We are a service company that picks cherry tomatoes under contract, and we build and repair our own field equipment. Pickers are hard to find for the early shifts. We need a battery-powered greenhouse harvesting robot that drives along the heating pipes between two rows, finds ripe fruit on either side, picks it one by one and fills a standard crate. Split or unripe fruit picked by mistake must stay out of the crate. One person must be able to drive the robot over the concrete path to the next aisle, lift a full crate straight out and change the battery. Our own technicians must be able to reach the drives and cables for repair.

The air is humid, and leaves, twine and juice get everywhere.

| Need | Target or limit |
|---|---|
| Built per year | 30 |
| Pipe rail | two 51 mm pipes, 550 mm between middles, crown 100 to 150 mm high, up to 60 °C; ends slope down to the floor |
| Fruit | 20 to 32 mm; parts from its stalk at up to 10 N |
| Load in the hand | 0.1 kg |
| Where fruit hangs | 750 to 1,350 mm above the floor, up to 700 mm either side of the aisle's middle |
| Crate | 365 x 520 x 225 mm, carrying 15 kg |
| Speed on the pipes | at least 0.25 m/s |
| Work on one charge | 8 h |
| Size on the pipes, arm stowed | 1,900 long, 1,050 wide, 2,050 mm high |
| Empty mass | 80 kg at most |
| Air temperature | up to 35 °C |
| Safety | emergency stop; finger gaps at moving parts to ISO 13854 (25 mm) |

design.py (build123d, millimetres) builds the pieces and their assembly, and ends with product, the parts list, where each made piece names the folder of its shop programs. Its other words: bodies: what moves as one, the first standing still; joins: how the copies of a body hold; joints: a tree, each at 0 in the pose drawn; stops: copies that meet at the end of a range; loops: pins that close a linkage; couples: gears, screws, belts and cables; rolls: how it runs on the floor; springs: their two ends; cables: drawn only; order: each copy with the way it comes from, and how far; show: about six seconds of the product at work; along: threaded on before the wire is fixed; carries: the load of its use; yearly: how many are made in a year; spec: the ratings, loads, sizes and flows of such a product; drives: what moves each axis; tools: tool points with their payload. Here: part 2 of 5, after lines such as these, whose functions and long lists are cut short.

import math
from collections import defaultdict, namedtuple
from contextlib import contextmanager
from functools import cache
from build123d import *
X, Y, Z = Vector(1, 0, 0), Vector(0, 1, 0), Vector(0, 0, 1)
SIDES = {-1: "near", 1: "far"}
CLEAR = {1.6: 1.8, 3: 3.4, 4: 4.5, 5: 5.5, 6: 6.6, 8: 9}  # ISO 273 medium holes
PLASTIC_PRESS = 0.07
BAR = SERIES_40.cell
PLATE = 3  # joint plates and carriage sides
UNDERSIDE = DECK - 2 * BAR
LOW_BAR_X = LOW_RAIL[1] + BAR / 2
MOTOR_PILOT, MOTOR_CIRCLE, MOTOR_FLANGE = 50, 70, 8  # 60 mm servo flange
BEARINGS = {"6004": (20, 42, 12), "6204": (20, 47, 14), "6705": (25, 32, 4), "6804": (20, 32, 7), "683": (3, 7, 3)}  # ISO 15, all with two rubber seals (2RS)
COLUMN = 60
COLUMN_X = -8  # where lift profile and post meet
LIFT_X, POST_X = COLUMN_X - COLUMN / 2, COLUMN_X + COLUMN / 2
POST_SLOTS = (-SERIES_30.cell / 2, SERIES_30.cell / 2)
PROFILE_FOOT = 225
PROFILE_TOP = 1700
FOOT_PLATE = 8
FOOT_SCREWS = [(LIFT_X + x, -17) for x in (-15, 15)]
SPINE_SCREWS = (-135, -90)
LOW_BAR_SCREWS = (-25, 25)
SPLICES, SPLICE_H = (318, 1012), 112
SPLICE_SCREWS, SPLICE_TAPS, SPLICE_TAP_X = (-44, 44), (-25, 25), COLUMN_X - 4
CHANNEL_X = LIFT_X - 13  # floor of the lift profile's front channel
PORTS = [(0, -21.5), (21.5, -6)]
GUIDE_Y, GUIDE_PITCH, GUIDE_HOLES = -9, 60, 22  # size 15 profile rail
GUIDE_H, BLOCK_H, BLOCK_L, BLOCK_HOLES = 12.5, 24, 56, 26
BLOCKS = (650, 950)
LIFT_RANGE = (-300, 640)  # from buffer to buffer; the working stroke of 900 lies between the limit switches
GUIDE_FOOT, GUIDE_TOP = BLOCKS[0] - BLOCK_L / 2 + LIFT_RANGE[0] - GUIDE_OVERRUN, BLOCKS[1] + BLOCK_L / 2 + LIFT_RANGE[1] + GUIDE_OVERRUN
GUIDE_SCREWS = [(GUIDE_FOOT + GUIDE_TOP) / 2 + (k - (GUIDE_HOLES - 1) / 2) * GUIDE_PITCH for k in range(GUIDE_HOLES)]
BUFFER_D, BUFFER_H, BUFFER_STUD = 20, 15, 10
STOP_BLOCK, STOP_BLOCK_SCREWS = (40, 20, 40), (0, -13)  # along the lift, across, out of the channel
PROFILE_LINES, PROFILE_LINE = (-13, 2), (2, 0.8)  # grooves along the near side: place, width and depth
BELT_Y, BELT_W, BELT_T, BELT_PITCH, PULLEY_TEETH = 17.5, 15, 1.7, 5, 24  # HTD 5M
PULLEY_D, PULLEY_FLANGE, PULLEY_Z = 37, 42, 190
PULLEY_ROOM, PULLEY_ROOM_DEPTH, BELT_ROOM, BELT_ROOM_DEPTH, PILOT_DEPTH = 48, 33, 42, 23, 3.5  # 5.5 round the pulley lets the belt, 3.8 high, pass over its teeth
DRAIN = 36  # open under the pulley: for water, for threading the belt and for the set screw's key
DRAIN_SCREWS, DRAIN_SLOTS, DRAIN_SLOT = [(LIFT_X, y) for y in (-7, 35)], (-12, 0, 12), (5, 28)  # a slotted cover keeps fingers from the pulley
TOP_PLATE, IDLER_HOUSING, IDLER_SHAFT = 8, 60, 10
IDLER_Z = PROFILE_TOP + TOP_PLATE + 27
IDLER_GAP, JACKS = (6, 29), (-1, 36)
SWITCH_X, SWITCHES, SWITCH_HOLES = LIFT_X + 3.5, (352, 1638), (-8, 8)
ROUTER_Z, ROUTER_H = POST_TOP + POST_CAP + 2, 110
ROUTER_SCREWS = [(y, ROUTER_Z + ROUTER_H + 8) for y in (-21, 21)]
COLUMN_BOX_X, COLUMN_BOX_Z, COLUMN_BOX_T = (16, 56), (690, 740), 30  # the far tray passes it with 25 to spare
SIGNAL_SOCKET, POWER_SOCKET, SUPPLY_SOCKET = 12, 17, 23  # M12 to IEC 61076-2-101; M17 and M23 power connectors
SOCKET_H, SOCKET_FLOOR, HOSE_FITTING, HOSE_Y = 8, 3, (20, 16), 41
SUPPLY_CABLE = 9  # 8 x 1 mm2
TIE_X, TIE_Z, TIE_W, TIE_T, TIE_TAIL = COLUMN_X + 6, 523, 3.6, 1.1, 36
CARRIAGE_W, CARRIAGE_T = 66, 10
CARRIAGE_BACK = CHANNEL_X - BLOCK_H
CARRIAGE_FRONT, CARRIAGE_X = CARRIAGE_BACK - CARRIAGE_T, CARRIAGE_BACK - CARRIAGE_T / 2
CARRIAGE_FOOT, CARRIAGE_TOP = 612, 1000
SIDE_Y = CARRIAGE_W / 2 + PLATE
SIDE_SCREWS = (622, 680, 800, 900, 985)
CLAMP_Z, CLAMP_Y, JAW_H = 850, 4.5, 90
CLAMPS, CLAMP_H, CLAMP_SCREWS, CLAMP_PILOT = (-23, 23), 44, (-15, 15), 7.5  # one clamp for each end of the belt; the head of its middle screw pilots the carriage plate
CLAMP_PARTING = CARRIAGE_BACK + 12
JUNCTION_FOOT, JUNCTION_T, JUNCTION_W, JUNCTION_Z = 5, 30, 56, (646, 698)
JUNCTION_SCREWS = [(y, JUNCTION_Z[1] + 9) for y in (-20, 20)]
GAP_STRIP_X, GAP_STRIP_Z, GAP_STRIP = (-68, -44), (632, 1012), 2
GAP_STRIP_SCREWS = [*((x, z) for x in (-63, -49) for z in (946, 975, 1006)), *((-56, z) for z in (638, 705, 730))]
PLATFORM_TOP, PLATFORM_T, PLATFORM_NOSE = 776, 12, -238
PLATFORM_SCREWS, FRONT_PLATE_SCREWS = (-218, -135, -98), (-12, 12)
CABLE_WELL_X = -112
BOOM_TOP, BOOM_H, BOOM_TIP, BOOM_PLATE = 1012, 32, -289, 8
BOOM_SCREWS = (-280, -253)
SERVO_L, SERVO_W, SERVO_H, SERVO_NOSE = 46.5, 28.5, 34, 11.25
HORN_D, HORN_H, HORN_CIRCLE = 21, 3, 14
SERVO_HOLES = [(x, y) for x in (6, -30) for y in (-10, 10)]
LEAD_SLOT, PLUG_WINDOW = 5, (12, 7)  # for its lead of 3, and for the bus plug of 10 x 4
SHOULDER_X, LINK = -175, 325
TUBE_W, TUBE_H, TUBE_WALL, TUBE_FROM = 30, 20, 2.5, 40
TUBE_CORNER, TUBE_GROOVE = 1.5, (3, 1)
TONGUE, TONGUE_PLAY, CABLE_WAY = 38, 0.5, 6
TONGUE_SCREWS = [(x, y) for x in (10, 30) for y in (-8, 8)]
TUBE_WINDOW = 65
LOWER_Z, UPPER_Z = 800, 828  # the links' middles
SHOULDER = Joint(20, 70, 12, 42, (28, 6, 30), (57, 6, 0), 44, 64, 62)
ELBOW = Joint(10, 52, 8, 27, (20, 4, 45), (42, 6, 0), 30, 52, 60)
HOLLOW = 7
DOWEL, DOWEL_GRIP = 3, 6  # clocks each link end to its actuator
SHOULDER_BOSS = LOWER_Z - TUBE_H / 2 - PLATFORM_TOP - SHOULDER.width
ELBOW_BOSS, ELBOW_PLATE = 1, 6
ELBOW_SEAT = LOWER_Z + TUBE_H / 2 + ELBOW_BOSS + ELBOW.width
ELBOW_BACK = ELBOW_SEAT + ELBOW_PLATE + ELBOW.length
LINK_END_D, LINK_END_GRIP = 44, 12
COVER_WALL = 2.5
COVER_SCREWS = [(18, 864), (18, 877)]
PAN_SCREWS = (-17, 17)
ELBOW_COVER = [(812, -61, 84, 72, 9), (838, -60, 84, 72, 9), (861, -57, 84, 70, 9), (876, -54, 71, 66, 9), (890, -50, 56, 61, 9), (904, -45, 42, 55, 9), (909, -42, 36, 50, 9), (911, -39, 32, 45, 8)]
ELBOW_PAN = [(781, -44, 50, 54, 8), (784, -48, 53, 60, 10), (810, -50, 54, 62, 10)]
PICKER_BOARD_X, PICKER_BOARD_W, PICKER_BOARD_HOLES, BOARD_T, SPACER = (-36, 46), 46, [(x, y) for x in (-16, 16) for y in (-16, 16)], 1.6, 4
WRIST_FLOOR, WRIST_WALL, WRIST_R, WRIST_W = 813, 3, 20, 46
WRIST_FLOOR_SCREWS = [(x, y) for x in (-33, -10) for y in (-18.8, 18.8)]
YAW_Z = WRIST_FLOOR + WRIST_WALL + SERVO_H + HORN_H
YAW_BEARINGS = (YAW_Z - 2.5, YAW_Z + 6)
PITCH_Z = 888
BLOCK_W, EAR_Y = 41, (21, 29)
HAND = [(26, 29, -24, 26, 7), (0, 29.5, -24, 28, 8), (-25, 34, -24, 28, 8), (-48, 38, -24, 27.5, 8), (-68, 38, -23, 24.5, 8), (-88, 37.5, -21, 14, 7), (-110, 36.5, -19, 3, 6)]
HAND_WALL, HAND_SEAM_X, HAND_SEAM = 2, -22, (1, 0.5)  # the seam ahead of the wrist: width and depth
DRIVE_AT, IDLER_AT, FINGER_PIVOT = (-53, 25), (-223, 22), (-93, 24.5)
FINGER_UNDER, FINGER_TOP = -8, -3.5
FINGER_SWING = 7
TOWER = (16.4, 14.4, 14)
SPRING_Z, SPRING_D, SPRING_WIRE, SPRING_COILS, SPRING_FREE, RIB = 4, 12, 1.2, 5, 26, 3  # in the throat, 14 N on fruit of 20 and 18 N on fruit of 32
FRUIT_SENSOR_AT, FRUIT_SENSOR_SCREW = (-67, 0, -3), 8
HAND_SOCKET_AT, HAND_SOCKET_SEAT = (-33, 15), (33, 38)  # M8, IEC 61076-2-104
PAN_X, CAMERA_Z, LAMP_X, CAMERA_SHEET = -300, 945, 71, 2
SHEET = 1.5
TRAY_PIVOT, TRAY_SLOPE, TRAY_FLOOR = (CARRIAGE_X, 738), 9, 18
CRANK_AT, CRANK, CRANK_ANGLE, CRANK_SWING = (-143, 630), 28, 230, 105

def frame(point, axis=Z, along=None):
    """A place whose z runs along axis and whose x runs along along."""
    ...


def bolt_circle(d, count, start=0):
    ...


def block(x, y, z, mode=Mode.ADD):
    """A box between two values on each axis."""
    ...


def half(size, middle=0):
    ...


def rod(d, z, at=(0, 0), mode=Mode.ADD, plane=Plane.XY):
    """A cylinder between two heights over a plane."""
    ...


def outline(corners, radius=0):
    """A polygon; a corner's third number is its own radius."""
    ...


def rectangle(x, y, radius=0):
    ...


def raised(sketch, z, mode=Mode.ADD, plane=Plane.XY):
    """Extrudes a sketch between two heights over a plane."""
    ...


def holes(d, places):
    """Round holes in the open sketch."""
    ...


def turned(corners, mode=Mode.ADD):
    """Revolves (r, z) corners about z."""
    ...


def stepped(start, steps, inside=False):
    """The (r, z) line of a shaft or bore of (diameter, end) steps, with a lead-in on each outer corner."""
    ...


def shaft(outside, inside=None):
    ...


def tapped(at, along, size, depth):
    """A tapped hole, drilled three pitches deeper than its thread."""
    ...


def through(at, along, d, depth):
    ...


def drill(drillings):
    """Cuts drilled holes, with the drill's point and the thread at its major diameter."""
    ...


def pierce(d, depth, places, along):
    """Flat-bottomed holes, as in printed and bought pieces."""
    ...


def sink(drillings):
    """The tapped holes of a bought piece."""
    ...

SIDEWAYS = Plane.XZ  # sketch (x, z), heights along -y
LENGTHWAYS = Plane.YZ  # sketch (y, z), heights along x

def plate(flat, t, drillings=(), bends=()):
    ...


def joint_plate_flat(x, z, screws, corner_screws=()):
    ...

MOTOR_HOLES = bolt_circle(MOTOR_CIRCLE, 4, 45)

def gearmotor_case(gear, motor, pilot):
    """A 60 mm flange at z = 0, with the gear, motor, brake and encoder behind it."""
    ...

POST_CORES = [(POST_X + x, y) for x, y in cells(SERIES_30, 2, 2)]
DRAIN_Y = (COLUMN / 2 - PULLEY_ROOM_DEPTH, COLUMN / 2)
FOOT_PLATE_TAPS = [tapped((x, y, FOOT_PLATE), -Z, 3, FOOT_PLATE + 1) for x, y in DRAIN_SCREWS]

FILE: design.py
def foot_plate_flat():
    with BuildSketch() as flat:
        add(outline([(SPINE_SCREWS[0] - 15, -20), (LIFT_X - 40, -40), (LOW_BAR_X + BAR / 2, -40), (LOW_BAR_X + BAR / 2, 40), (LIFT_X - 40, 40), (SPINE_SCREWS[0] - 15, 20)], 5))
        holes(CLEAR[6], [*POST_CORES, *FOOT_SCREWS, *((x, 0) for x in SPINE_SCREWS), *((LOW_BAR_X, y) for y in LOW_BAR_SCREWS)])
        add(rectangle(half(DRAIN, LIFT_X), DRAIN_Y, 4), mode=Mode.SUBTRACT)
    return flat.sketch


def make_foot_plate():
    return plate(foot_plate_flat(), FOOT_PLATE, FOOT_PLATE_TAPS)


def drain_cover_flat():
    with BuildSketch() as flat:
        add(rectangle(half(DRAIN + 8, LIFT_X), (DRAIN_SCREWS[0][1] - 4, DRAIN_SCREWS[1][1] + 4), 3))
        holes(CLEAR[3], DRAIN_SCREWS)
        with Locations(*((LIFT_X + x, sum(DRAIN_Y) / 2) for x in DRAIN_SLOTS)):
            SlotOverall(DRAIN_SLOT[1], DRAIN_SLOT[0], rotation=90, mode=Mode.SUBTRACT)
    return flat.sketch


def make_drain_cover():
    return plate(drain_cover_flat(), SHEET)


FOOT_BLOCK_H = PROFILE_FOOT - UNDERSIDE
FOOT_BLOCK_FLANGE_TAPS = [tapped((x, y, 0), -Z, 5, 12) for x, y in MOTOR_HOLES]
FOOT_BLOCK_FOOT_TAPS = [tapped((x - LIFT_X, FOOT_BLOCK_H / 2, y - COLUMN / 2), -Y, 6, 14) for x, y in FOOT_SCREWS]


def belt_room_outline():
    return rectangle(half(BELT_ROOM), (-FOOT_BLOCK_H / 2 - 8, 0))


def make_foot_block():
    """Houses the pulley; z = 0 is the motor's face and y points down."""
    with BuildPart() as housing:
        block(half(COLUMN), half(FOOT_BLOCK_H), (-COLUMN, 0))
        rod(MOTOR_PILOT, (-PILOT_DEPTH, 0), mode=Mode.SUBTRACT)
        rod(PULLEY_ROOM, (-PULLEY_ROOM_DEPTH, 0), mode=Mode.SUBTRACT)
        raised(belt_room_outline(), (-BELT_ROOM_DEPTH, 0), Mode.SUBTRACT)
        block(half(DRAIN), (0, FOOT_BLOCK_H / 2), (-PULLEY_ROOM_DEPTH, 0), Mode.SUBTRACT)
        drill(FOOT_BLOCK_FLANGE_TAPS + FOOT_BLOCK_FOOT_TAPS)
    return housing.part


def make_lift_motor():
    with BuildPart() as motor:
        gearmotor_case(58, 160, 3)
        rod(14.2, (-15, 3), mode=Mode.SUBTRACT)
    return motor.part


def make_lift_motor_shaft():
    with BuildPart() as output:
        rod(14, (-14.9, 31))
        block((0, 9), half(5), (6, 29))  # DIN 6885 key
    return output.part


def toothed_wheel():
    """A flanged 24-tooth wheel; z = 0 is the belt's middle."""
    with BuildSketch(mode=Mode.PRIVATE) as teeth:
        Circle(PULLEY_D / 2)
        holes(3.1, bolt_circle(PULLEY_D - 1.2, PULLEY_TEETH))
    raised(teeth.sketch, half(BELT_W + 1))
    for s in SIDES:
        rod(PULLEY_FLANGE, (s * (BELT_W / 2 + 0.5), s * (BELT_W / 2 + 1.5)))


PULLEY_TAP = [tapped((15, 0, 14), -X, 4, 6)]


def make_pulley():
    with BuildPart() as pulley:
        toothed_wheel()
        rod(30, (BELT_W / 2, 19))
        rod(14, (-BELT_W, 19), mode=Mode.SUBTRACT)
        block((0, 9), half(5), (-BELT_W, 19), Mode.SUBTRACT)
        sink(PULLEY_TAP)
    return pulley.part


def make_idler():
    with BuildPart() as idler:
        toothed_wheel()
        rod(15.1, half(2 * BELT_W), mode=Mode.SUBTRACT)
    return idler.part


def make_idler_sleeve():
    width = IDLER_GAP[1] - IDLER_GAP[0] - 0.4
    with BuildPart() as sleeve:
        rod(15, half(width))
        for s in SIDES:
            rod(18, (s * (BELT_W / 2 + 1.6), s * width / 2))
        rod(IDLER_SHAFT, half(width), mode=Mode.SUBTRACT)
    return sleeve.part


def make_lift_belt():  # its teeth are left off
    with BuildPart() as belt:
        with BuildSketch(SIDEWAYS):
            with Locations((0, (IDLER_Z - PULLEY_Z) / 2)):
                SlotCenterToCenter(IDLER_Z - PULLEY_Z, PULLEY_D + 2 * BELT_T, rotation=90)
                SlotCenterToCenter(IDLER_Z - PULLEY_Z, PULLEY_D, rotation=90, mode=Mode.SUBTRACT)
        extrude(amount=BELT_W / 2, both=True)
    return belt.part


CHANNEL_U = CHANNEL_X - LIFT_X


def lift_section():
    """A front channel for rail and belt, and a closed room for the belt's way back."""
    edge, wall, boss = COLUMN / 2, COLUMN / 2 - 3, PULLEY_D / 2 + BELT_T + 2
    (ax, ay), (bx, by) = PORTS
    with BuildSketch() as section:
        RectangleRounded(COLUMN, COLUMN, 1)
        add(outline([(-edge - 1, -wall), (CHANNEL_U, -wall, 0.5), (CHANNEL_U, wall, 0.5), (-edge - 1, wall)]), mode=Mode.SUBTRACT)
        add(outline([(CHANNEL_U + 3, wall), (CHANNEL_U + 3, GUIDE_Y + 6), (CHANNEL_U + 7, GUIDE_Y + 6), (CHANNEL_U + 7, GUIDE_Y - 7.5), (ax + 5, GUIDE_Y - 7.5), (ax + 5, -wall), (boss, -wall), (boss, -16),
                     (wall, -16), (wall, by - 5), (bx - 5, by - 5), (bx - 5, by + 5), (wall, by + 5), (wall, 16), (boss, 16), (boss, wall)], 1), mode=Mode.SUBTRACT)
        add(rectangle((CHANNEL_U + 3, ax - 5), (-wall, GUIDE_Y - 10.5), 1), mode=Mode.SUBTRACT)
        holes(4.2, PORTS)
        for x in PROFILE_LINES:
            add(rectangle(half(PROFILE_LINE[0], x), (-edge - 1, PROFILE_LINE[1] - edge)), mode=Mode.SUBTRACT)
    return section.sketch


# The buffers meet the ends of the carriage plate; each stop block's x points at the carriage
STOP_BLOCKS = [frame((CHANNEL_X, GUIDE_Y, end + travel - way * (BUFFER_H + STOP_BLOCK[0] / 2)), -X, Z * way) for end, travel, way in zip((CARRIAGE_FOOT, CARRIAGE_TOP), LIFT_RANGE, (1, -1))]
LIFT_PROFILE_HOLES = [
    *(tapped((CHANNEL_U, GUIDE_Y, z), X, 4, 9) for z in GUIDE_SCREWS),
    *(tapped((Pos(-LIFT_X, 0, 0) * stop * Pos(x, 0, 0)).position, X, 5, 10) for stop in STOP_BLOCKS for x in STOP_BLOCK_SCREWS),
    *(tapped((SPLICE_TAP_X - LIFT_X, s * COLUMN / 2, z + dz), -Y * s, 4, 10) for s in SIDES for z in SPLICES for dz in SPLICE_TAPS),
    *(tapped((SWITCH_X - LIFT_X, COLUMN / 2, z + dz), -Y, 3, 4) for z in SWITCHES for dz in SWITCH_HOLES),
    *(tapped((COLUMN / 2, y, z), -X, 4, 9.5) for y, z in ROUTER_SCREWS),
    *(tapped((x, y, PROFILE_TOP), -Z, 5, 16) for x, y in PORTS),
]


def make_lift_profile():
    with BuildPart() as profile:
        raised(lift_section(), (PROFILE_FOOT, PROFILE_TOP))
        drill(LIFT_PROFILE_HOLES)
    return profile.part


SPLICE_HOLES = [(POST_X + x, z) for x in POST_SLOTS for z in SPLICE_SCREWS]


def splice_plate_flat():
    with BuildSketch() as flat:
        add(joint_plate_flat((SPLICE_TAP_X - 6, POST_X + COLUMN / 2 - 3), half(SPLICE_H), SPLICE_HOLES))
        holes(CLEAR[4], [(SPLICE_TAP_X, z) for z in SPLICE_TAPS])
    return flat.sketch


def make_splice_plate():
    return plate(splice_plate_flat(), PLATE)


def guide_outline(play=0):
    """The size 15 rail's section, standing on z = 0."""
    side = [(7.5, 0), (7.5, 4), (5.5, 5.5), (5.5, 7.5), (7.5, 9), (7.5, GUIDE_H)]
    side = [(y + play, z + play * (k == 5)) for k, (y, z) in enumerate(side)]
    return outline(side + [(-y, z) for y, z in reversed(side)])


def make_guide_rail():  # the caps over its screws are left off
    with BuildPart() as rail:
        raised(guide_outline(), (GUIDE_FOOT, GUIDE_TOP), plane=LENGTHWAYS)
        pierce(CLEAR[4], GUIDE_H, [(x, 0, GUIDE_H) for x in GUIDE_SCREWS], -Z)
        pierce(7.5, 5.5, [(x, 0, GUIDE_H) for x in GUIDE_SCREWS], -Z)
    return rail.part


BLOCK_TAPS = [tapped((x, y, BLOCK_H), -Z, 4, 7) for x in half(BLOCK_HOLES) for y in half(BLOCK_HOLES)]


def make_guide_block():
    with BuildPart() as slider:
        block(half(40), half(34), (4.5, BLOCK_H))
        block(half(BLOCK_L), half(33), (4.5, BLOCK_H - 1))
        raised(guide_outline(0.05), half(BLOCK_L), Mode.SUBTRACT, LENGTHWAYS)
        sink(BLOCK_TAPS)
    return slider.part


BUFFER_AT = Vector(STOP_BLOCK[0] / 2, 0, CHANNEL_X - CARRIAGE_X)
STOP_BLOCK_HOLES = [*(through((x, 0, STOP_BLOCK[2]), -Z, CLEAR[5], STOP_BLOCK[2]) for x in STOP_BLOCK_SCREWS), tapped(BUFFER_AT, -X, 6, BUFFER_STUD + 1.5)]


def make_stop_block():
    """Backs a buffer, which the carriage squeezes along its axis."""
    with BuildPart() as stop:
        block(half(STOP_BLOCK[0]), half(STOP_BLOCK[1]), (0, STOP_BLOCK[2]))
        drill(STOP_BLOCK_HOLES)
    return stop.part


def make_buffer():
    with BuildPart() as buffer:
        turned([(0, 0), (BUFFER_D / 2, 0), (BUFFER_D / 2, BUFFER_H, 2), (0, BUFFER_H)])
        rod(6, (-BUFFER_STUD, 0))
    return buffer.part


def make_limit_switch():
    with BuildPart() as switch:
        raised(rectangle(half(12), half(28), 1), (0, 7))
        pierce(CLEAR[3], 7, [(0, y, 0) for y in SWITCH_HOLES], Z)
    return switch.part


HEAD_Y = (-COLUMN / 2, JACKS[1] + 7)


def top_plate_flat():
    with BuildSketch() as flat:
        add(rectangle(half(COLUMN), HEAD_Y, 4))
        add(rectangle(half(PULLEY_FLANGE + 2), half(BELT_W + 4, BELT_Y), 4), mode=Mode.SUBTRACT)
        holes(6, PORTS)
    return flat.sketch


def make_top_plate():
    return plate(top_plate_flat(), TOP_PLATE)


IDLER_UP = IDLER_Z - PROFILE_TOP - TOP_PLATE
HEAD_FOOT = 9


def make_idler_housing():
    """The idler's shaft rides in two slots, drawn up by the jack screws to tension the belt."""
    with BuildPart() as housing:
        raised(rectangle(half(COLUMN), HEAD_Y, 4), (0, HEAD_FOOT))
        raised(outline([(-COLUMN / 2, 0), (COLUMN / 2, 0), (COLUMN / 2, IDLER_HOUSING, 16), (-COLUMN / 2, IDLER_HOUSING, 16)]), (-HEAD_Y[1] + 4, 8 - JACKS[0]), plane=SIDEWAYS)
        raised(rectangle(half(20), (HEAD_Y[1] - 6, HEAD_Y[1])), (0, IDLER_HOUSING))
        raised(outline([(-25, 0), (25, 0), (25, IDLER_HOUSING - 4, 14), (-25, IDLER_HOUSING - 4, 14)]), (-IDLER_GAP[1], -IDLER_GAP[0]), Mode.SUBTRACT, SIDEWAYS)
        with BuildSketch(SIDEWAYS):
            with Locations((0, IDLER_UP)):
                SlotCenterToCenter(8, IDLER_SHAFT + 0.4, rotation=90)
        extrude(amount=COLUMN, both=True, mode=Mode.SUBTRACT)
        pierce(CLEAR[4], IDLER_HOUSING - IDLER_UP + 12, [(0, y, IDLER_HOUSING) for y in JACKS], -Z)
        pierce(CLEAR[5], HEAD_FOOT, [(x, y, 0) for x, y in PORTS], Z)
        pierce(11, IDLER_HOUSING, [(x, y, HEAD_FOOT) for x, y in PORTS], Z)
    return housing.part


IDLER_SHAFT_LINE = stepped(JACKS[0] - 7, [(IDLER_SHAFT - 0.03, JACKS[1] + 7)])
IDLER_SHAFT_TAPS = [tapped((IDLER_SHAFT / 2, 0, z), -X, 4, IDLER_SHAFT + 1.5) for z in JACKS]


def make_idler_shaft():
    with BuildPart() as pin:
        shaft(IDLER_SHAFT_LINE)
        drill(IDLER_SHAFT_TAPS)
    return pin.part


def box_sockets(sockets, hose):
    """Keyed sockets, each a point on a box's face, the way it looks and its size, and the hose's fitting under the box."""
    for at, way, d in sockets:
        plane = Plane(at, z_dir=way)
        rod(d, (0, SOCKET_H), plane=plane)
        rod(d - 3, (SOCKET_FLOOR, SOCKET_H), mode=Mode.SUBTRACT, plane=plane)
        rod(2, (SOCKET_FLOOR, SOCKET_H), (d / 2 - 1.5, 0), plane=plane)
    rod(HOSE_FITTING[0], (hose.Z - HOSE_FITTING[1], hose.Z), (hose.X, hose.Y))


COLUMN_BOX_SCREWS = [(POST_X + x, COLUMN_BOX_Z[1] + 9) for x in POST_SLOTS]
COLUMN_BOX_Y = (COLUMN + COLUMN_BOX_T) / 2
COLUMN_SOCKETS = {name: (Vector(COLUMN_BOX_X[1], COLUMN_BOX_Y, sum(COLUMN_BOX_Z) / 2 + z), X, d) for name, z, d in (("supply", 10, SUPPLY_SOCKET), ("data", -15, SIGNAL_SOCKET))}
COLUMN_HOSE = Vector(COLUMN_BOX_X[0] + 12, HOSE_Y, COLUMN_BOX_Z[0])


def make_column_box():
    """Ends the hose at half the lift's height, on the post's far side."""
    with BuildPart() as box:
        raised(rectangle(COLUMN_BOX_X, COLUMN_BOX_Z, 3), (-COLUMN / 2 - COLUMN_BOX_T, -COLUMN / 2), plane=SIDEWAYS)
        raised(rectangle(half(44, POST_X), (COLUMN_BOX_Z[0], COLUMN_BOX_Z[1] + 18), 3), (-COLUMN / 2 - PLATE, -COLUMN / 2), plane=SIDEWAYS)
        box_sockets(COLUMN_SOCKETS.values(), COLUMN_HOSE)
        pierce(CLEAR[6], PLATE, [(x, COLUMN / 2, z) for x, z in COLUMN_BOX_SCREWS], Y)
    return box.part


def make_cable_tie():
    """Through the post, and round the cables on its back."""
    front, back, side = TIE_X + TIE_T / 2, COLUMN_X + COLUMN, COLUMN / 2
    inside = outline([(front, -side), (back, -side), (back + SUPPLY_CABLE, 10 - side), (back + SUPPLY_CABLE, side - 10), (back, side), (front, side)])
    with BuildPart() as tie:
        with BuildSketch():
            add(inside)
            offset(amount=TIE_T)
            add(inside, mode=Mode.SUBTRACT)
            add(rectangle((back, back + TIE_TAIL), (-side - 3, TIE_T - side - 3)))
        extrude(amount=TIE_W / 2, both=True)
        block((back - 5, back), (-side - 5, -side), half(TIE_W + 2))
    return tie.part


def make_router():
    with BuildPart() as router:
        raised(rectangle((0, 50), half(56), 4), (ROUTER_Z, ROUTER_Z + ROUTER_H))
        block((0, 3), half(54), (ROUTER_Z + ROUTER_H - 4, ROUTER_Z + ROUTER_H + 16))
        pierce(CLEAR[4], 3, [(0, y, z) for y, z in ROUTER_SCREWS], X)
    return router.part


# ---------------------------------------------------------------- Carriage
BLOCK_SCREWS = [(GUIDE_Y + y, z + dz) for z in BLOCKS for y in half(BLOCK_HOLES) for dz in half(BLOCK_HOLES)]
JAW_SCREWS = [middle + z for middle in CLAMPS for z in CLAMP_SCREWS]
CARRIAGE_HOLES = [
    *(through((-CARRIAGE_T / 2, y, z), X, CLEAR[4], CARRIAGE_T) for y, z in [*BLOCK_SCREWS, *((CLAMP_Y, CLAMP_Z + z) for z in JAW_SCREWS)]),
    *(through((-CARRIAGE_T / 2, CLAMP_Y, CLAMP_Z + z), X, CLAMP_PILOT, CARRIAGE_T) for z in CLAMPS),
    *(tapped((-CARRIAGE_T / 2, y, z), X, 4, CARRIAGE_T + 1.5) for y, z in JUNCTION_SCREWS),
    *(tapped((0, s * CARRIAGE_W / 2, z), -Y * s, 4, 10) for s in SIDES for z in SIDE_SCREWS),
    *(tapped((0, s * CARRIAGE_W / 2, TRAY_PIVOT[1]), -Y * s, 6, 13) for s in SIDES),
]


def make_carriage_plate():
    with BuildPart() as back:
        block(half(CARRIAGE_T), half(CARRIAGE_W), (CARRIAGE_FOOT, CARRIAGE_TOP))
        drill(CARRIAGE_HOLES)
    return back.part


# Clamp and jaw: x runs along the belt, y across from their screws, z toward the carriage plate from their parting
BELT_BACK = CLAMP_PARTING - (LIFT_X - PULLEY_D / 2 - BELT_T)
CLAMP_STEP, CLAMP_EDGE = 5, BELT_Y + BELT_W / 2 + 0.5 - CLAMP_Y
CLAMP_TOP, JAW_BACK = CLAMP_PARTING - CARRIAGE_BACK, CLAMP_PARTING - CHANNEL_X + 1
CLAMP_HOLES = [through((x, 0, CLAMP_TOP), -Z, CLEAR[4], CLAMP_TOP) for x in sorted((0, *CLAMP_SCREWS))]
JAW_TAPS = [tapped((x, 0, 0), -Z, 4, 1.5 - JAW_BACK) for x in sorted((*CLAMPS, *JAW_SCREWS))]
JAW_GROOVES = [k * BELT_PITCH for k in range(-8, 9)]
GROOVE_W, GROOVE_DEPTH = 3, 2.2


def make_belt_clamp():
    with BuildPart() as clamp:
        block(half(CLAMP_H), (-CLAMP_STEP, CLAMP_EDGE), (BELT_BACK, CLAMP_TOP))
        block(half(CLAMP_H), (-CLAMP_STEP, CLAMP_STEP + 0.2), (BELT_BACK, 0), Mode.SUBTRACT)
        drill(CLAMP_HOLES)
    return clamp.part


def make_belt_jaw():
    face = BELT_BACK - BELT_T
    with BuildPart() as jaw:
        block(half(JAW_H), (-CLAMP_STEP, CLAMP_EDGE), (JAW_BACK, 0))
        block(half(JAW_H), (CLAMP_STEP, CLAMP_EDGE), (face, 0), Mode.SUBTRACT)
        for x in JAW_GROOVES:
            raised(outline([(x - GROOVE_W / 2, CLAMP_EDGE + 1), (x - GROOVE_W / 2, CLAMP_STEP + 0.2, 1.49), (x + GROOVE_W / 2, CLAMP_STEP + 0.2, 1.49), (x + GROOVE_W / 2, CLAMP_EDGE + 1)]), (face - GROOVE_DEPTH, face), Mode.SUBTRACT)
        drill(JAW_TAPS)
    return jaw.part


JUNCTION_X = (CARRIAGE_FRONT - JUNCTION_FOOT - JUNCTION_T, CARRIAGE_FRONT - JUNCTION_FOOT)
JUNCTION_MID = sum(JUNCTION_X) / 2
JUNCTION_SOCKETS = {
    **{name: (Vector(JUNCTION_X[0], y, 685), -X, POWER_SOCKET) for name, y in (("arm", -14), ("shoulder", 14))},
    **{name: (Vector(JUNCTION_X[0], y, 662), -X, SIGNAL_SOCKET) for name, y in (("near", -14), ("far", 14))},
    **{name: (Vector(JUNCTION_MID, y, JUNCTION_Z[1]), Z, SIGNAL_SOCKET) for name, y in (("lamps", -9), ("pan", 9))},
    "camera": (Vector(JUNCTION_MID, -JUNCTION_W / 2, sum(JUNCTION_Z) / 2), -Y, SIGNAL_SOCKET),
}
JUNCTION_HOSE = Vector(JUNCTION_MID, 0, JUNCTION_Z[0])


def make_junction_box():
    """Lies below the shoulder's actuator, where fingers reach its plugs from under the carriage and through the side plates' windows."""
    with BuildPart() as box:
        raised(rectangle(half(JUNCTION_W), JUNCTION_Z, 4), JUNCTION_X, plane=LENGTHWAYS)
        raised(rectangle(half(JUNCTION_W), (sum(JUNCTION_Z) / 2, JUNCTION_Z[1] + 17), 4), (JUNCTION_X[1], CARRIAGE_FRONT), plane=LENGTHWAYS)
        box_sockets(JUNCTION_SOCKETS.values(), JUNCTION_HOSE)
        pierce(CLEAR[4], JUNCTION_FOOT, [(CARRIAGE_FRONT, y, z) for y, z in JUNCTION_SCREWS], -X)
    return box.part


PLATFORM_Z = PLATFORM_TOP - PLATFORM_T / 2
BOOM_Z = BOOM_TOP - BOOM_PLATE / 2
TRAY_SERVO_SCREWS = [(CRANK_AT[0] + x, CRANK_AT[1] + z) for x, z in SERVO_HOLES]
SIDE_PLATE_SCREWS = [*((CARRIAGE_X, z) for z in SIDE_SCREWS), *((x, PLATFORM_Z) for x in PLATFORM_SCREWS), *((x, BOOM_Z) for x in BOOM_SCREWS)]


def side_plate_flat():
    """Boom, upright, shoulder gusset and tray-servo strut in one."""
    back, shelf, under = -42, PLATFORM_TOP - 0.5, BOOM_TOP - BOOM_H
    with BuildSketch() as flat:
        add(outline([(back, BOOM_TOP + 2), (BOOM_TIP, BOOM_TOP + 2), (BOOM_TIP, under), (-173, under, 6), (CARRIAGE_FRONT - 2, 927, 6), (CARRIAGE_FRONT - 2, shelf), (PLATFORM_NOSE, shelf),
                     (PLATFORM_NOSE, 680, 6), (-184, 603, 6), (-55, 603, 6), (back, 640, 6)], 2))
        add(outline([(-221, 676), (-203, 650), (-92, 650), (-92, 697), (-107, 697), (-149, 725), (-164, 724), (-162, 686)], 3), mode=Mode.SUBTRACT)
        holes(CLEAR[4], SIDE_PLATE_SCREWS)
        holes(CLEAR[3], TRAY_SERVO_SCREWS + GAP_STRIP_SCREWS)
        holes(6.2, [TRAY_PIVOT])
    return flat.sketch


def make_side_plate():
    return plate(side_plate_flat(), PLATE)


GAP_STRIP_TAPS = [tapped((x, z, GAP_STRIP), -Z, 3, GAP_STRIP + 1) for x, z in GAP_STRIP_SCREWS]


def gap_strip_flat():
    """Behind the side plate's edge, it closes the gap to the lift profile against leaves and twine."""
    return rectangle(GAP_STRIP_X, GAP_STRIP_Z, 3)


def make_gap_strip():
    return plate(gap_strip_flat(), GAP_STRIP, GAP_STRIP_TAPS)


PLATFORM_X = (PLATFORM_NOSE - SHOULDER_X, CARRIAGE_FRONT - SHOULDER_X)
CABLE_WELL = 16
PLATFORM_HOLES = [*(through((x, y, 0), -Z, CLEAR[3], PLATFORM_T) for x, y in bolt_circle(*SHOULDER.outer)), through((CABLE_WELL_X - SHOULDER_X, 0, 0), -Z, CABLE_WELL, PLATFORM_T)]
PLATFORM_TAPS = [
    *(tapped((x - SHOULDER_X, s * CARRIAGE_W / 2, -PLATFORM_T / 2), -Y * s, 4, 9) for s in SIDES for x in PLATFORM_SCREWS),
    *(tapped((PLATFORM_X[0], y, -PLATFORM_T / 2), X, 4, 9) for y in FRONT_PLATE_SCREWS),
]


def make_platform():
    with BuildPart() as platform:
        block(PLATFORM_X, half(CARRIAGE_W), (-PLATFORM_T, 0))
        turned([(0, -PLATFORM_T), *stepped(-PLATFORM_T, [(SHOULDER.spigot, 0)], True), (0, 0)], Mode.SUBTRACT)
        drill(PLATFORM_HOLES + PLATFORM_TAPS)
    return platform.part


def front_plate_flat():
    with BuildSketch() as flat:
        add(rectangle(half(2 * SIDE_Y), (686, PLATFORM_TOP), 3))
        holes(CLEAR[4], [(y, PLATFORM_Z) for y in FRONT_PLATE_SCREWS])
    return flat.sketch


def make_front_plate():
    return plate(front_plate_flat(), PLATE)


BOOM_PLATE_HOLES = [
    *(through((-x, y, BOOM_PLATE), -Z, CLEAR[3], BOOM_PLATE) for x, y in SERVO_HOLES),
    *(tapped((x - PAN_X, s * CARRIAGE_W / 2, BOOM_PLATE / 2), -Y * s, 4, 9) for s in SIDES for x in BOOM_SCREWS),
]


def boom_plate_flat():
    side = [(-13, 16), (BOOM_TIP - PAN_X, 16), (BOOM_TIP - PAN_X, CARRIAGE_W / 2), (BOOM_SCREWS[1] - PAN_X + 9, CARRIAGE_W / 2)]
    return outline(side + [(x, -y) for x, y in reversed(side)], 4)


def make_boom_plate():
    return plate(boom_plate_flat(), BOOM_PLATE, BOOM_PLATE_HOLES)


# ---------------------------------------------------------------- Drives of the arm
HORN_HOLES = bolt_circle(HORN_CIRCLE, 4, 45)
SERVO_TAPS = [tapped((x, y, -SERVO_H), Z, 3, 6.5) for x, y in SERVO_HOLES]
HORN_TAPS = [tapped((x, y, HORN_H), -Z, 3, 5.5) for x, y in HORN_HOLES]
SERVO_X = (SERVO_NOSE - SERVO_L, SERVO_NOSE)

def make_servo():
    """z = 0 is the face that the horn stands out of."""
    with BuildPart() as case:
        raised(rectangle(SERVO_X, half(SERVO_W), 2), (-SERVO_H, 0))
        turned([(0, -10.2), (4.1, -10.2), (4.1, -3.2), (HORN_D / 2 + 0.2, -3.2), (HORN_D / 2 + 0.2, 0), (0, 0)], Mode.SUBTRACT)
        sink(SERVO_TAPS)
    return case.part


def make_servo_horn():
    with BuildPart() as horn:
        turned([(0, -10), (4, -10), (4, -3), (HORN_D / 2, -3), (HORN_D / 2, HORN_H), (0, HORN_H)])
        sink(HORN_TAPS)
    return horn.part


# A joint's z = 0 is the face of its plate that the bearing lies on; the actuator is behind the plate
RING_HEAD = 3.3


def race_line(joint, play):
    r, w = joint.split / 2 + play, joint.width
    return [(r, 0), (r, w / 4), (r + w / 4, w / 2), (r, 3 * w / 4), (r, w)]


def dowel_at(joint):
    """Between two screws of the inner ring, away from the lower link."""
    return Vector((1 if joint == SHOULDER else -1) * joint.inner[0] / 2, 0, 0)


def make_inner_race(joint):
    with BuildPart() as ring:
        turned([(joint.bore / 2, 0), *race_line(joint, -0.05), (joint.bore / 2, joint.width)])
        pierce(CLEAR[3], joint.width, [(x, y, 0) for x, y in bolt_circle(*joint.inner)], Z)
        pierce(DOWEL, joint.width, [dowel_at(joint)], Z)
    return ring.part


def make_outer_race(joint):
    with BuildPart() as ring:
        turned([(joint.outside / 2, 0), *race_line(joint, 0.05), (joint.outside / 2, joint.width)])
        pierce(CLEAR[3], joint.width, [(x, y, 0) for x, y in bolt_circle(*joint.outer)], Z)
        pierce(6, RING_HEAD, [(x, y, joint.width) for x, y in bolt_circle(*joint.outer)], -Z)
    return ring.part


def case_taps(joint, plate_t):
    return [tapped((x, y, -plate_t), -Z, 3, 8) for x, y in bolt_circle(*joint.outer)]


def output_taps(joint):
    return [tapped((x, y, 0), -Z, 3, 8) for x, y in bolt_circle(*joint.inner)]


def output_d(joint):
    return joint.inner[0] + 6


def actuator_front(joint, plate_t):
    """The spigot, the room of the output flange, and the hollow shaft."""
    rod(joint.spigot, (-plate_t, -plate_t + 3))
    rod(output_d(joint) + 0.2, (-plate_t - 10.2, 0), mode=Mode.SUBTRACT)
    rod(HOLLOW + 3.2, (-plate_t - joint.length, 0), mode=Mode.SUBTRACT)


def make_shoulder_actuator():
    r, back = SHOULDER.case / 2, -PLATFORM_T - SHOULDER.length
    with BuildPart() as case:
        turned([(0, -PLATFORM_T), (r, -PLATFORM_T), (r, -PLATFORM_T - 26), (r - 2, -PLATFORM_T - 28), (r - 2, back, 3), (0, back)])
        actuator_front(SHOULDER, PLATFORM_T)
        sink(case_taps(SHOULDER, PLATFORM_T))
    return case.part


ELBOW_CASE_TAPS = [
    *case_taps(ELBOW, ELBOW_PLATE),
    *(tapped((x, y, ELBOW_SEAT - ELBOW_BACK), Z, 3, 7) for x, y in PICKER_BOARD_HOLES),
    *(tapped((x, s * ELBOW.case / 2, ELBOW_SEAT - z), -Y * s, 3, 7) for s in SIDES for x, z in COVER_SCREWS),
]


def make_elbow_actuator():
    with BuildPart() as case:
        raised(rectangle(half(ELBOW.case), half(ELBOW.case), 4), (-ELBOW_PLATE - ELBOW.length, -ELBOW_PLATE))
        actuator_front(ELBOW, ELBOW_PLATE)
        sink(ELBOW_CASE_TAPS)
    return case.part


def make_actuator_output(joint, plate_t):
    with BuildPart() as output:
        rod(output_d(joint), (-plate_t - 10, 0))
        rod(joint.bore, (0, 3))
        rod(HOLLOW + 3, (-plate_t - joint.length, 0))
        rod(HOLLOW, (-plate_t - joint.length, 3), mode=Mode.SUBTRACT)
        sink(output_taps(joint))
        pierce(DOWEL, DOWEL_GRIP, [dowel_at(joint)], -Z)
    return output.part


# ---------------------------------------------------------------- Links
TUBE_L = LINK - 2 * TUBE_FROM
TONGUE_W, TONGUE_H = TUBE_W - 2 * TUBE_WALL - TONGUE_PLAY, TUBE_H - 2 * TUBE_WALL - TONGUE_PLAY
TUBE_HOLES = [
    *(through((y, TUBE_H / 2, z), -Y, CLEAR[4], TUBE_WALL) for x, y in TONGUE_SCREWS for z in (x, TUBE_L - x)),
    through((0, TUBE_H / 2, TUBE_L - TUBE_WINDOW), -Y, 10, TUBE_WALL),
]


def tongue_heights(middle, side):
    """A tongue lies against the wall that its screws pass: the upper one if side is 1."""
    return half(TONGUE_H, middle + side * TONGUE_PLAY / 2)


UPPER_TONGUE = tongue_heights(UPPER_Z, 1)


def make_link_tube():
    """Stock box tube, with a groove milled along each side."""
    with BuildPart() as tube:
        with BuildSketch():
            RectangleRounded(TUBE_W, TUBE_H, TUBE_CORNER)
            Rectangle(TUBE_W - 2 * TUBE_WALL, TUBE_H - 2 * TUBE_WALL, mode=Mode.SUBTRACT)
        extrude(amount=TUBE_L)
        for s in SIDES:
            block((s * (TUBE_W / 2 - TUBE_GROOVE[1]), s * TUBE_W), half(TUBE_GROOVE[0]), (0, TUBE_L), Mode.SUBTRACT)
        drill(TUBE_HOLES)
    return tube.part


def link_end_outline():
    """The disc round the joint, running out into the tongue."""
    end, r = TUBE_FROM + TONGUE, LINK_END_D / 2
    with BuildSketch(mode=Mode.PRIVATE) as shape:
        with BuildLine():
            arc = CenterArc((0, 0), r, 75, 210)
            Polyline(arc @ 1, (TUBE_FROM - 4, -TONGUE_W / 2), (end - 1, -TONGUE_W / 2), (end, 1 - TONGUE_W / 2), (end, TONGUE_W / 2 - 1), (end - 1, TONGUE_W / 2), (TUBE_FROM - 4, TONGUE_W / 2), arc @ 0)
        make_face()
        fillet([v for v in shape.vertices() if abs(v.X - TUBE_FROM + 4) < 0.01], 12)
    return shape.sketch


def cable_way_outline(start):
    with BuildSketch(mode=Mode.PRIVATE) as shape:
        SlotCenterPoint((TUBE_FROM + TONGUE, 0), (start, 0), CABLE_WAY)
    return shape.sketch


def link_end_tongue(joint, boss):
    return tongue_heights(boss + TUBE_H / 2, 1 if joint == ELBOW else -1)


def link_end_holes(joint, boss):
    """z = 0 lies on the bearing's inner ring."""
    top, tongue = boss + TUBE_H, link_end_tongue(joint, boss)[1]
    return [
        through((0, 0, top), -Z, HOLLOW, top + 2),
        *(through((x, y, top), -Z, CLEAR[3], top) for x, y in bolt_circle(*joint.inner)),
        *(tapped((TUBE_FROM + x, y, tongue), -Z, 4, TONGUE_H + 1.5) for x, y in TONGUE_SCREWS),
        *(tapped((0, y, top), -Z, 3, 7) for y in (PAN_SCREWS if joint == ELBOW else ())),
    ]


def link_end_dowel(joint):
    return through((-joint.inner[0] / 2, 0, 0), Z, DOWEL, DOWEL_GRIP + 2)


def link_end_grip(joint):
    return 25 - joint.width if joint == SHOULDER else LINK_END_GRIP


def link_end(joint, boss):
    top, tongue = boss + TUBE_H, link_end_tongue(joint, boss)
    with BuildPart() as end:
        raised(link_end_outline(), (boss, top))
        for z in ((boss, tongue[0]), (tongue[1], top)):
            block((TUBE_FROM, TUBE_FROM + TONGUE), half(TUBE_W), z, Mode.SUBTRACT)
        rod(output_d(joint), (0, boss))
        shaft(stepped(-2, [(joint.bore - 0.03, 1)]))
        raised(cable_way_outline(0), (top - 14, top), Mode.SUBTRACT)
        pierce(6, top, [(x, y, link_end_grip(joint)) for x, y in bolt_circle(*joint.inner)], Z)
        drill([*link_end_holes(joint, boss), link_end_dowel(joint)])
    return end.part


def make_shoulder_end():
    return link_end(SHOULDER, SHOULDER_BOSS)


def make_elbow_end():
    return link_end(ELBOW, ELBOW_BOSS)


# Elbow plate: z = 0 lies on the bearing's outer ring
ELBOW_RISER = ELBOW.case / 2 + 0.5
ELBOW_TONGUE = [z - ELBOW_SEAT for z in UPPER_TONGUE]
ELBOW_PLATE_TOP = UPPER_Z + TUBE_H / 2 - ELBOW_SEAT
ELBOW_PLATE_HOLES = [
    *(through((x, y, ELBOW_PLATE), -Z, CLEAR[3], ELBOW_PLATE) for x, y in bolt_circle(*ELBOW.outer)),
    *(tapped((TUBE_FROM + x, y, ELBOW_TONGUE[1]), -Z, 4, TONGUE_H + 1.5) for x, y in TONGUE_SCREWS),
]


def elbow_plate_outline():
    r, end = ELBOW.case / 2, TUBE_FROM + TONGUE
    side = [(-r, r, 6), (r - 4, r, 6), (TUBE_FROM - 4, TONGUE_W / 2, 7), (end - 1, TONGUE_W / 2), (end, TONGUE_W / 2 - 1)]
    return outline(side + [(c[0], -c[1], *c[2:]) for c in reversed(side)])


def make_elbow_plate():
    with BuildPart() as carrier:
        raised(elbow_plate_outline(), (0, ELBOW_PLATE_TOP))
        block((-ELBOW.case, ELBOW_RISER), half(2 * ELBOW.case), (ELBOW_PLATE, ELBOW_PLATE_TOP), Mode.SUBTRACT)
        for z in ((0, ELBOW_TONGUE[0]), (ELBOW_TONGUE[1], ELBOW_PLATE_TOP)):
            block((TUBE_FROM, TUBE_FROM + TONGUE), half(TUBE_W), z, Mode.SUBTRACT)
        raised(cable_way_outline(ELBOW_RISER - CABLE_WAY), (ELBOW_PLATE, ELBOW_PLATE_TOP), Mode.SUBTRACT)
        turned([(0, 0), *stepped(0, [(ELBOW.spigot, ELBOW_PLATE)], True), (0, ELBOW_PLATE)], Mode.SUBTRACT)
        drill(ELBOW_PLATE_HOLES)
    return carrier.part


def cover_loft(rows, wall=0, mode=Mode.ADD):
    """Lofts rows of (z, front, rear, width, radius), inset by a wall."""
    loft([(Pos(0, 0, z) * rectangle((front + wall, rear - wall), half(width - 2 * wall), r - wall)).face() for z, front, rear, width, r in rows], ruled=True, mode=mode)


COVER_SEAT = ELBOW.case / 2 + 3


def make_elbow_cover():
    """The tall hood over the elbow's actuator and the picker board."""
    rows = [(ELBOW_COVER[0][0] - 1, *ELBOW_COVER[0][1:]), *((z, front, rear - 1, width, r) for z, front, rear, width, r in ELBOW_COVER[1:-2]), (ELBOW_COVER[-1][0] - COVER_WALL, -42, 34, 50, 9)]
    (x, low), (_, high) = COVER_SCREWS
    with BuildPart(mode=Mode.PRIVATE) as room:
        cover_loft(rows, COVER_WALL)
        for s in SIDES:
            block(half(11, x), (s * ELBOW.case / 2, s * ELBOW.case), (low - 5, high + 6), Mode.SUBTRACT)
    with BuildPart() as cover:
        cover_loft(ELBOW_COVER)
        add(room.part, mode=Mode.SUBTRACT)
        for s in SIDES:
            pierce(CLEAR[3], 20, [(x, s * ELBOW.case / 2, z) for x, z in COVER_SCREWS], Y * s)
            pierce(6.4, 20, [(x, s * COVER_SEAT, z) for x, z in COVER_SCREWS], Y * s)
        block((TUBE_FROM, 90), half(TUBE_W + 1), (ELBOW_COVER[0][0], UPPER_Z + TUBE_H / 2 + 0.5), Mode.SUBTRACT)
    return cover.part


PAN_SEAT = LOWER_Z - TUBE_H / 2 - 5


def make_elbow_pan():
    """The shallow cover under the elbow."""
    floor = ELBOW_PAN[0][0] + 2
    with BuildPart() as pan:
        cover_loft(ELBOW_PAN)
        cover_loft([(floor, -46, 52, 58, 10), (ELBOW_PAN[-1][0] + 1, *ELBOW_PAN[-1][1:])], COVER_WALL, Mode.SUBTRACT)
        for y in PAN_SCREWS:
            rod(10, (floor, LOWER_Z - TUBE_H / 2), (0, y))
            rod(CLEAR[3], (floor, LOWER_Z), (0, y), Mode.SUBTRACT)
            rod(6.4, (floor - 3, PAN_SEAT), (0, y), Mode.SUBTRACT)
        block((TUBE_FROM, 60), half(TUBE_W + 1), (LOWER_Z - TUBE_H / 2 - 3, LOWER_Z + TUBE_H), Mode.SUBTRACT)
    return pan.part


PICKER_BOARD_SLOT = 10


def make_picker_board():
    with BuildPart() as board:
        with BuildSketch():
            add(rectangle(PICKER_BOARD_X, half(PICKER_BOARD_W)))
            holes(3.2, PICKER_BOARD_HOLES)
            holes(PICKER_BOARD_SLOT, [(0, 0)])
        extrude(amount=BOARD_T)
    return board.part


# ---------------------------------------------------------------- Wrist and hand
YAW_BORE, YAW_SEAT, YAW_WIDTH = BEARINGS["6705"]
YAW_LEAD_Z = YAW_Z - 12
COLLAR_BORE, NECK_D = YAW_SEAT - PLASTIC_PRESS, YAW_BORE + PLASTIC_PRESS  # both are machined to size after sintering


def wrist_outline():
    side = [(-TUBE_FROM, WRIST_W / 2, 4), (-6, WRIST_W / 2, 4), (0, WRIST_R)]
    with BuildSketch(mode=Mode.PRIVATE) as shape:
        add(outline(side[::-1] + [(c[0], -c[1], *c[2:]) for c in side]))
        Circle(WRIST_R)
    return shape.sketch


def make_wrist_housing():
    """Ends the upper link. Two bearings in its collar carry the wrist; the yaw servo goes in from below and only turns it."""
    floor, ceiling, collar, tongue = WRIST_FLOOR + WRIST_WALL, YAW_Z - HORN_H + 0.2, YAW_BEARINGS[1] + YAW_WIDTH, UPPER_TONGUE
    with BuildPart() as housing:
        raised(wrist_outline(), (floor, YAW_Z))
        rod(2 * WRIST_R, (YAW_Z, collar))
        raised(outline([(-TUBE_FROM, -TONGUE_W / 2), (-TUBE_FROM, TONGUE_W / 2), (1 - TUBE_FROM - TONGUE, TONGUE_W / 2), (-TUBE_FROM - TONGUE, TONGUE_W / 2 - 1), (-TUBE_FROM - TONGUE, 1 - TONGUE_W / 2), (1 - TUBE_FROM - TONGUE, -TONGUE_W / 2)]), tongue)
        raised(rectangle((SERVO_X[0] - 0.3, SERVO_X[1] + 0.3), half(SERVO_W + 0.6), 1), (floor, ceiling), Mode.SUBTRACT)
        turned([(0, floor), *stepped(floor, [(YAW_SEAT + 0.4, ceiling - 1), (COLLAR_BORE, YAW_BEARINGS[0] + YAW_WIDTH), (YAW_SEAT - 3, YAW_BEARINGS[1]), (COLLAR_BORE, collar)], True), (0, collar)], Mode.SUBTRACT)
        block((-TUBE_FROM - TONGUE, SERVO_X[0]), half(CABLE_WAY), (tongue[0] + 3, tongue[1]), Mode.SUBTRACT)
        block((-TUBE_FROM, SERVO_X[0]), half(CABLE_WAY), (floor, tongue[1]), Mode.SUBTRACT)  # the servo's lead rises in this slot
        pierce(4, 7.5, [(x, y, floor) for x, y in WRIST_FLOOR_SCREWS], Z)
        pierce(5, 10, [(-TUBE_FROM - x, y, tongue[1]) for x, y in TONGUE_SCREWS], -Z)
        raised(rectangle(half(PLUG_WINDOW[0]), half(PLUG_WINDOW[1], YAW_LEAD_Z), 2), (SERVO_X[1], WRIST_R), Mode.SUBTRACT, LENGTHWAYS)
    return housing.part


def make_wrist_floor():
    with BuildPart() as floor:
        raised(wrist_outline(), (0, WRIST_WALL))
        chamfer(floor.faces().sort_by(Axis.Z)[0].edges(), 1)
        pierce(CLEAR[3], WRIST_WALL, [(x, y, 0) for x, y in SERVO_HOLES + WRIST_FLOOR_SCREWS], Z)
    return floor.part


NECK_FOOT, NECK_FLOOR = YAW_Z - PITCH_Z, 4
PITCH_BACK = EAR_Y[0] - HORN_H - SERVO_H


def make_wrist_block():
    """Its neck runs in the yaw bearings and fits over the horn; it holds the pitch servo, which goes in from the far side, its lead along a slot in the tail wall."""
    with BuildPart() as body:
        with BuildSketch(SIDEWAYS):
            Circle(24)
            add(outline([(0, -22), (39, -22, 12), (39, 22, 12), (0, 24)]))
        extrude(amount=BLOCK_W / 2, both=True)
        fillet([e for s in (0, -1) for e in body.faces().sort_by(Axis.Y)[s].edges()], 2)
        shaft(stepped(YAW_BEARINGS[0] - PITCH_Z, [(NECK_D, -14)]))
        turned([(0, NECK_FOOT - HORN_H), (HORN_D / 2 + 1, NECK_FOOT - HORN_H), (HORN_D / 2 + 0.1, NECK_FOOT - 2), (HORN_D / 2 + 0.1, NECK_FOOT), (0, NECK_FOOT)], Mode.SUBTRACT)
        block((-SERVO_X[1] - 0.3, -SERVO_X[0] + 0.3), (PITCH_BACK, BLOCK_W), half(SERVO_W + 0.6), Mode.SUBTRACT)
        pierce(CLEAR[3], NECK_FLOOR, [(x, y, NECK_FOOT) for x, y in HORN_HOLES], Z)
        pierce(6.4, 70, [(x, y, NECK_FOOT + NECK_FLOOR) for x, y in HORN_HOLES], Z)
        pierce(CLEAR[3], 6, [(-x, PITCH_BACK, z) for x, z in SERVO_HOLES], -Y)
        pierce(6.4, 6, [(-x, PITCH_BACK - 2.5, z) for x, z in SERVO_HOLES], -Y)
        pierce(4, 6, [(0, PITCH_BACK, 0)], -Y)
        pierce(7, 10, [(-SERVO_X[0], 0, 0)], X)
        block((-SERVO_X[0], 10 - SERVO_X[0]), (0, BLOCK_W), half(LEAD_SLOT), Mode.SUBTRACT)
    return body.part


def hand_loft(wall=0, mode=Mode.ADD):
    """The hand's flowing body; with a wall, the room in it, open below and at both ends."""
    rows = [(x, w - wall, low - 12 * bool(wall), high - 1.15 * wall, r - wall) for x, w, low, high, r in HAND]
    if wall:
        rows = [(rows[0][0] + 1, *rows[0][1:]), *rows[1:-1], (rows[-1][0] - 0.5, *rows[-1][1:])]
    loft([(Location(LENGTHWAYS) * Pos(0, 0, x) * outline([(-w, low, 1), (w, low, 1), (w, high, r), (-w, high, r)])).face() for x, w, low, high, r in rows], mode=mode)


TOWER_X = half(TOWER[0], DRIVE_AT[0])
TOWER_IN = DRIVE_AT[1] - TOWER[1] / 2
FINGER_STOP = FINGER_PIVOT[1] + Vector(TOWER_X[1] - FINGER_PIVOT[0], TOWER_IN - FINGER_PIVOT[1]).rotate(Axis.Z, -FINGER_SWING).Y
SPRING_SPIGOT = SPRING_D - 2 * SPRING_WIRE - 0.6
EAR_SEAT = EAR_Y[0] + 4


def make_hand_shell():
    """Two ears on the pitch axis, and a hood that carries both fingers."""
    with BuildPart(mode=Mode.PRIVATE) as room:
        hand_loft(HAND_WALL)
        block((-20, 30), (EAR_Y[0], 40), (-40, 40), Mode.SUBTRACT)
        block((-20, 30), (-EAR_Y[0], -40), (-40, 40), Mode.SUBTRACT)
        block((FRUIT_SENSOR_AT[0], DRIVE_AT[0] + SPRING_D / 2), half(RIB), (SPRING_Z, 40), Mode.SUBTRACT)
        rod(SPRING_D + 1, half(RIB), (DRIVE_AT[0], SPRING_Z), Mode.SUBTRACT, SIDEWAYS)
        block((DRIVE_AT[0], TOWER_X[1] + 3), half(RIB), (SPRING_Z + 4, 40), Mode.SUBTRACT)
        block((TOWER_X[1] - 3, TOWER_X[1] + 3), half(2 * FINGER_STOP), (SPRING_Z + 4, TOWER[2]), Mode.SUBTRACT)
        block(half(10, FRUIT_SENSOR_AT[0]), (-4, FRUIT_SENSOR_SCREW + 5), (FRUIT_SENSOR_AT[2], 40), Mode.SUBTRACT)
        for s in SIDES:
            rod(11, (FINGER_TOP + 0.2, 40), (FINGER_PIVOT[0], s * FINGER_PIVOT[1]), Mode.SUBTRACT)
            block(half(8, DRIVE_AT[0]), (s * (DRIVE_AT[1] + TOWER[1] / 2), s * 40), (SPRING_Z - 3, TOWER[2]), Mode.SUBTRACT)
        rod(SPRING_SPIGOT, half(RIB + 3), (DRIVE_AT[0], SPRING_Z), Mode.SUBTRACT, SIDEWAYS)
    with BuildPart(mode=Mode.PRIVATE) as seam:
        block(half(HAND_SEAM[0], HAND_SEAM_X), half(80), half(64))
        hand_loft(HAND_SEAM[1], Mode.SUBTRACT)
    with BuildPart() as shell:
        hand_loft()
        add(seam.part, mode=Mode.SUBTRACT)
        add(room.part, mode=Mode.SUBTRACT)
        with BuildSketch(SIDEWAYS):
            add(rectangle((0, 40), (-40, 40)))
            add(outline([(-1, -24.2), (23, -24.2, 22), (23, 28.5, 23), (-1, 28.5)]), mode=Mode.SUBTRACT)
        extrude(amount=40, both=True, mode=Mode.SUBTRACT)
        block((-18, 40), half(2 * EAR_Y[0]), (-40, 40), Mode.SUBTRACT)
        raised(outline([(-EAR_Y[0] - 2, HAND[0][2] - 1), (EAR_Y[0] + 2, HAND[0][2] - 1), (EAR_Y[0] - 1, HAND[0][2] + 2), (1 - EAR_Y[0], HAND[0][2] + 2)]), (-22, 40), Mode.SUBTRACT, LENGTHWAYS)
        raised(rectangle((HAND[-1][0] - 10, HAND[-1][0] + 8), half(26), 6), (-40, 40), Mode.SUBTRACT)
        pierce(12, 5, [(0, -EAR_Y[1] + 0.8, 0)], -Y)
        pierce(4.2, 10, [(0, -EAR_Y[0], 0)], -Y)
        pierce(CLEAR[3], 10, [(x, EAR_Y[0], z) for x, z in HORN_HOLES], Y)
        pierce(6.4, 10, [(x, EAR_SEAT, z) for x, z in HORN_HOLES], Y)
        pierce(5, 9, [(FINGER_PIVOT[0], s * FINGER_PIVOT[1], FINGER_TOP + 0.2) for s in SIDES], Z)
        pierce(4, 8, [(FRUIT_SENSOR_AT[0], FRUIT_SENSOR_SCREW, FRUIT_SENSOR_AT[2])], Z)
        rod(19, [-y for y in HAND_SOCKET_SEAT], HAND_SOCKET_AT, plane=SIDEWAYS)
        rod(16, (-HAND_SOCKET_SEAT[0], -EAR_Y[0]), HAND_SOCKET_AT, Mode.SUBTRACT, SIDEWAYS)
        rod(8.3, (-HAND_SOCKET_SEAT[1], -EAR_Y[0]), HAND_SOCKET_AT, Mode.SUBTRACT, SIDEWAYS)
    return shell.part


def make_hand_socket():
    """By it the hand unplugs; z = 0 lies on the shell."""
    with BuildPart() as receptacle:
        turned([(0, -10), (4, -10), (4, 0), (6, 0), (6, 3), (4, 3), (4, SOCKET_H), (3, SOCKET_H), (3, SOCKET_FLOOR), (0, SOCKET_FLOOR)])
    return receptacle.part


def make_fruit_sensor():
    """Looks forward between the belts, which stop once the fruit is in the throat."""
    with BuildPart() as sensor:
        block(half(10), half(8), (-7, 0))
        block(half(10), (0, FRUIT_SENSOR_SCREW + 4), (-2, 0))
        pierce(CLEAR[3], 2, [(0, FRUIT_SENSOR_SCREW, 0)], -Z)
    return sensor.part


FINGER_TOE = math.degrees(math.atan2(DRIVE_AT[1] - IDLER_AT[1], DRIVE_AT[0] - IDLER_AT[0]))
PICK_SPAN = math.dist(DRIVE_AT, IDLER_AT)
IDLER_SHOULDER = 8
MOTOR_SCREW_SEAT = FINGER_UNDER + 1.8
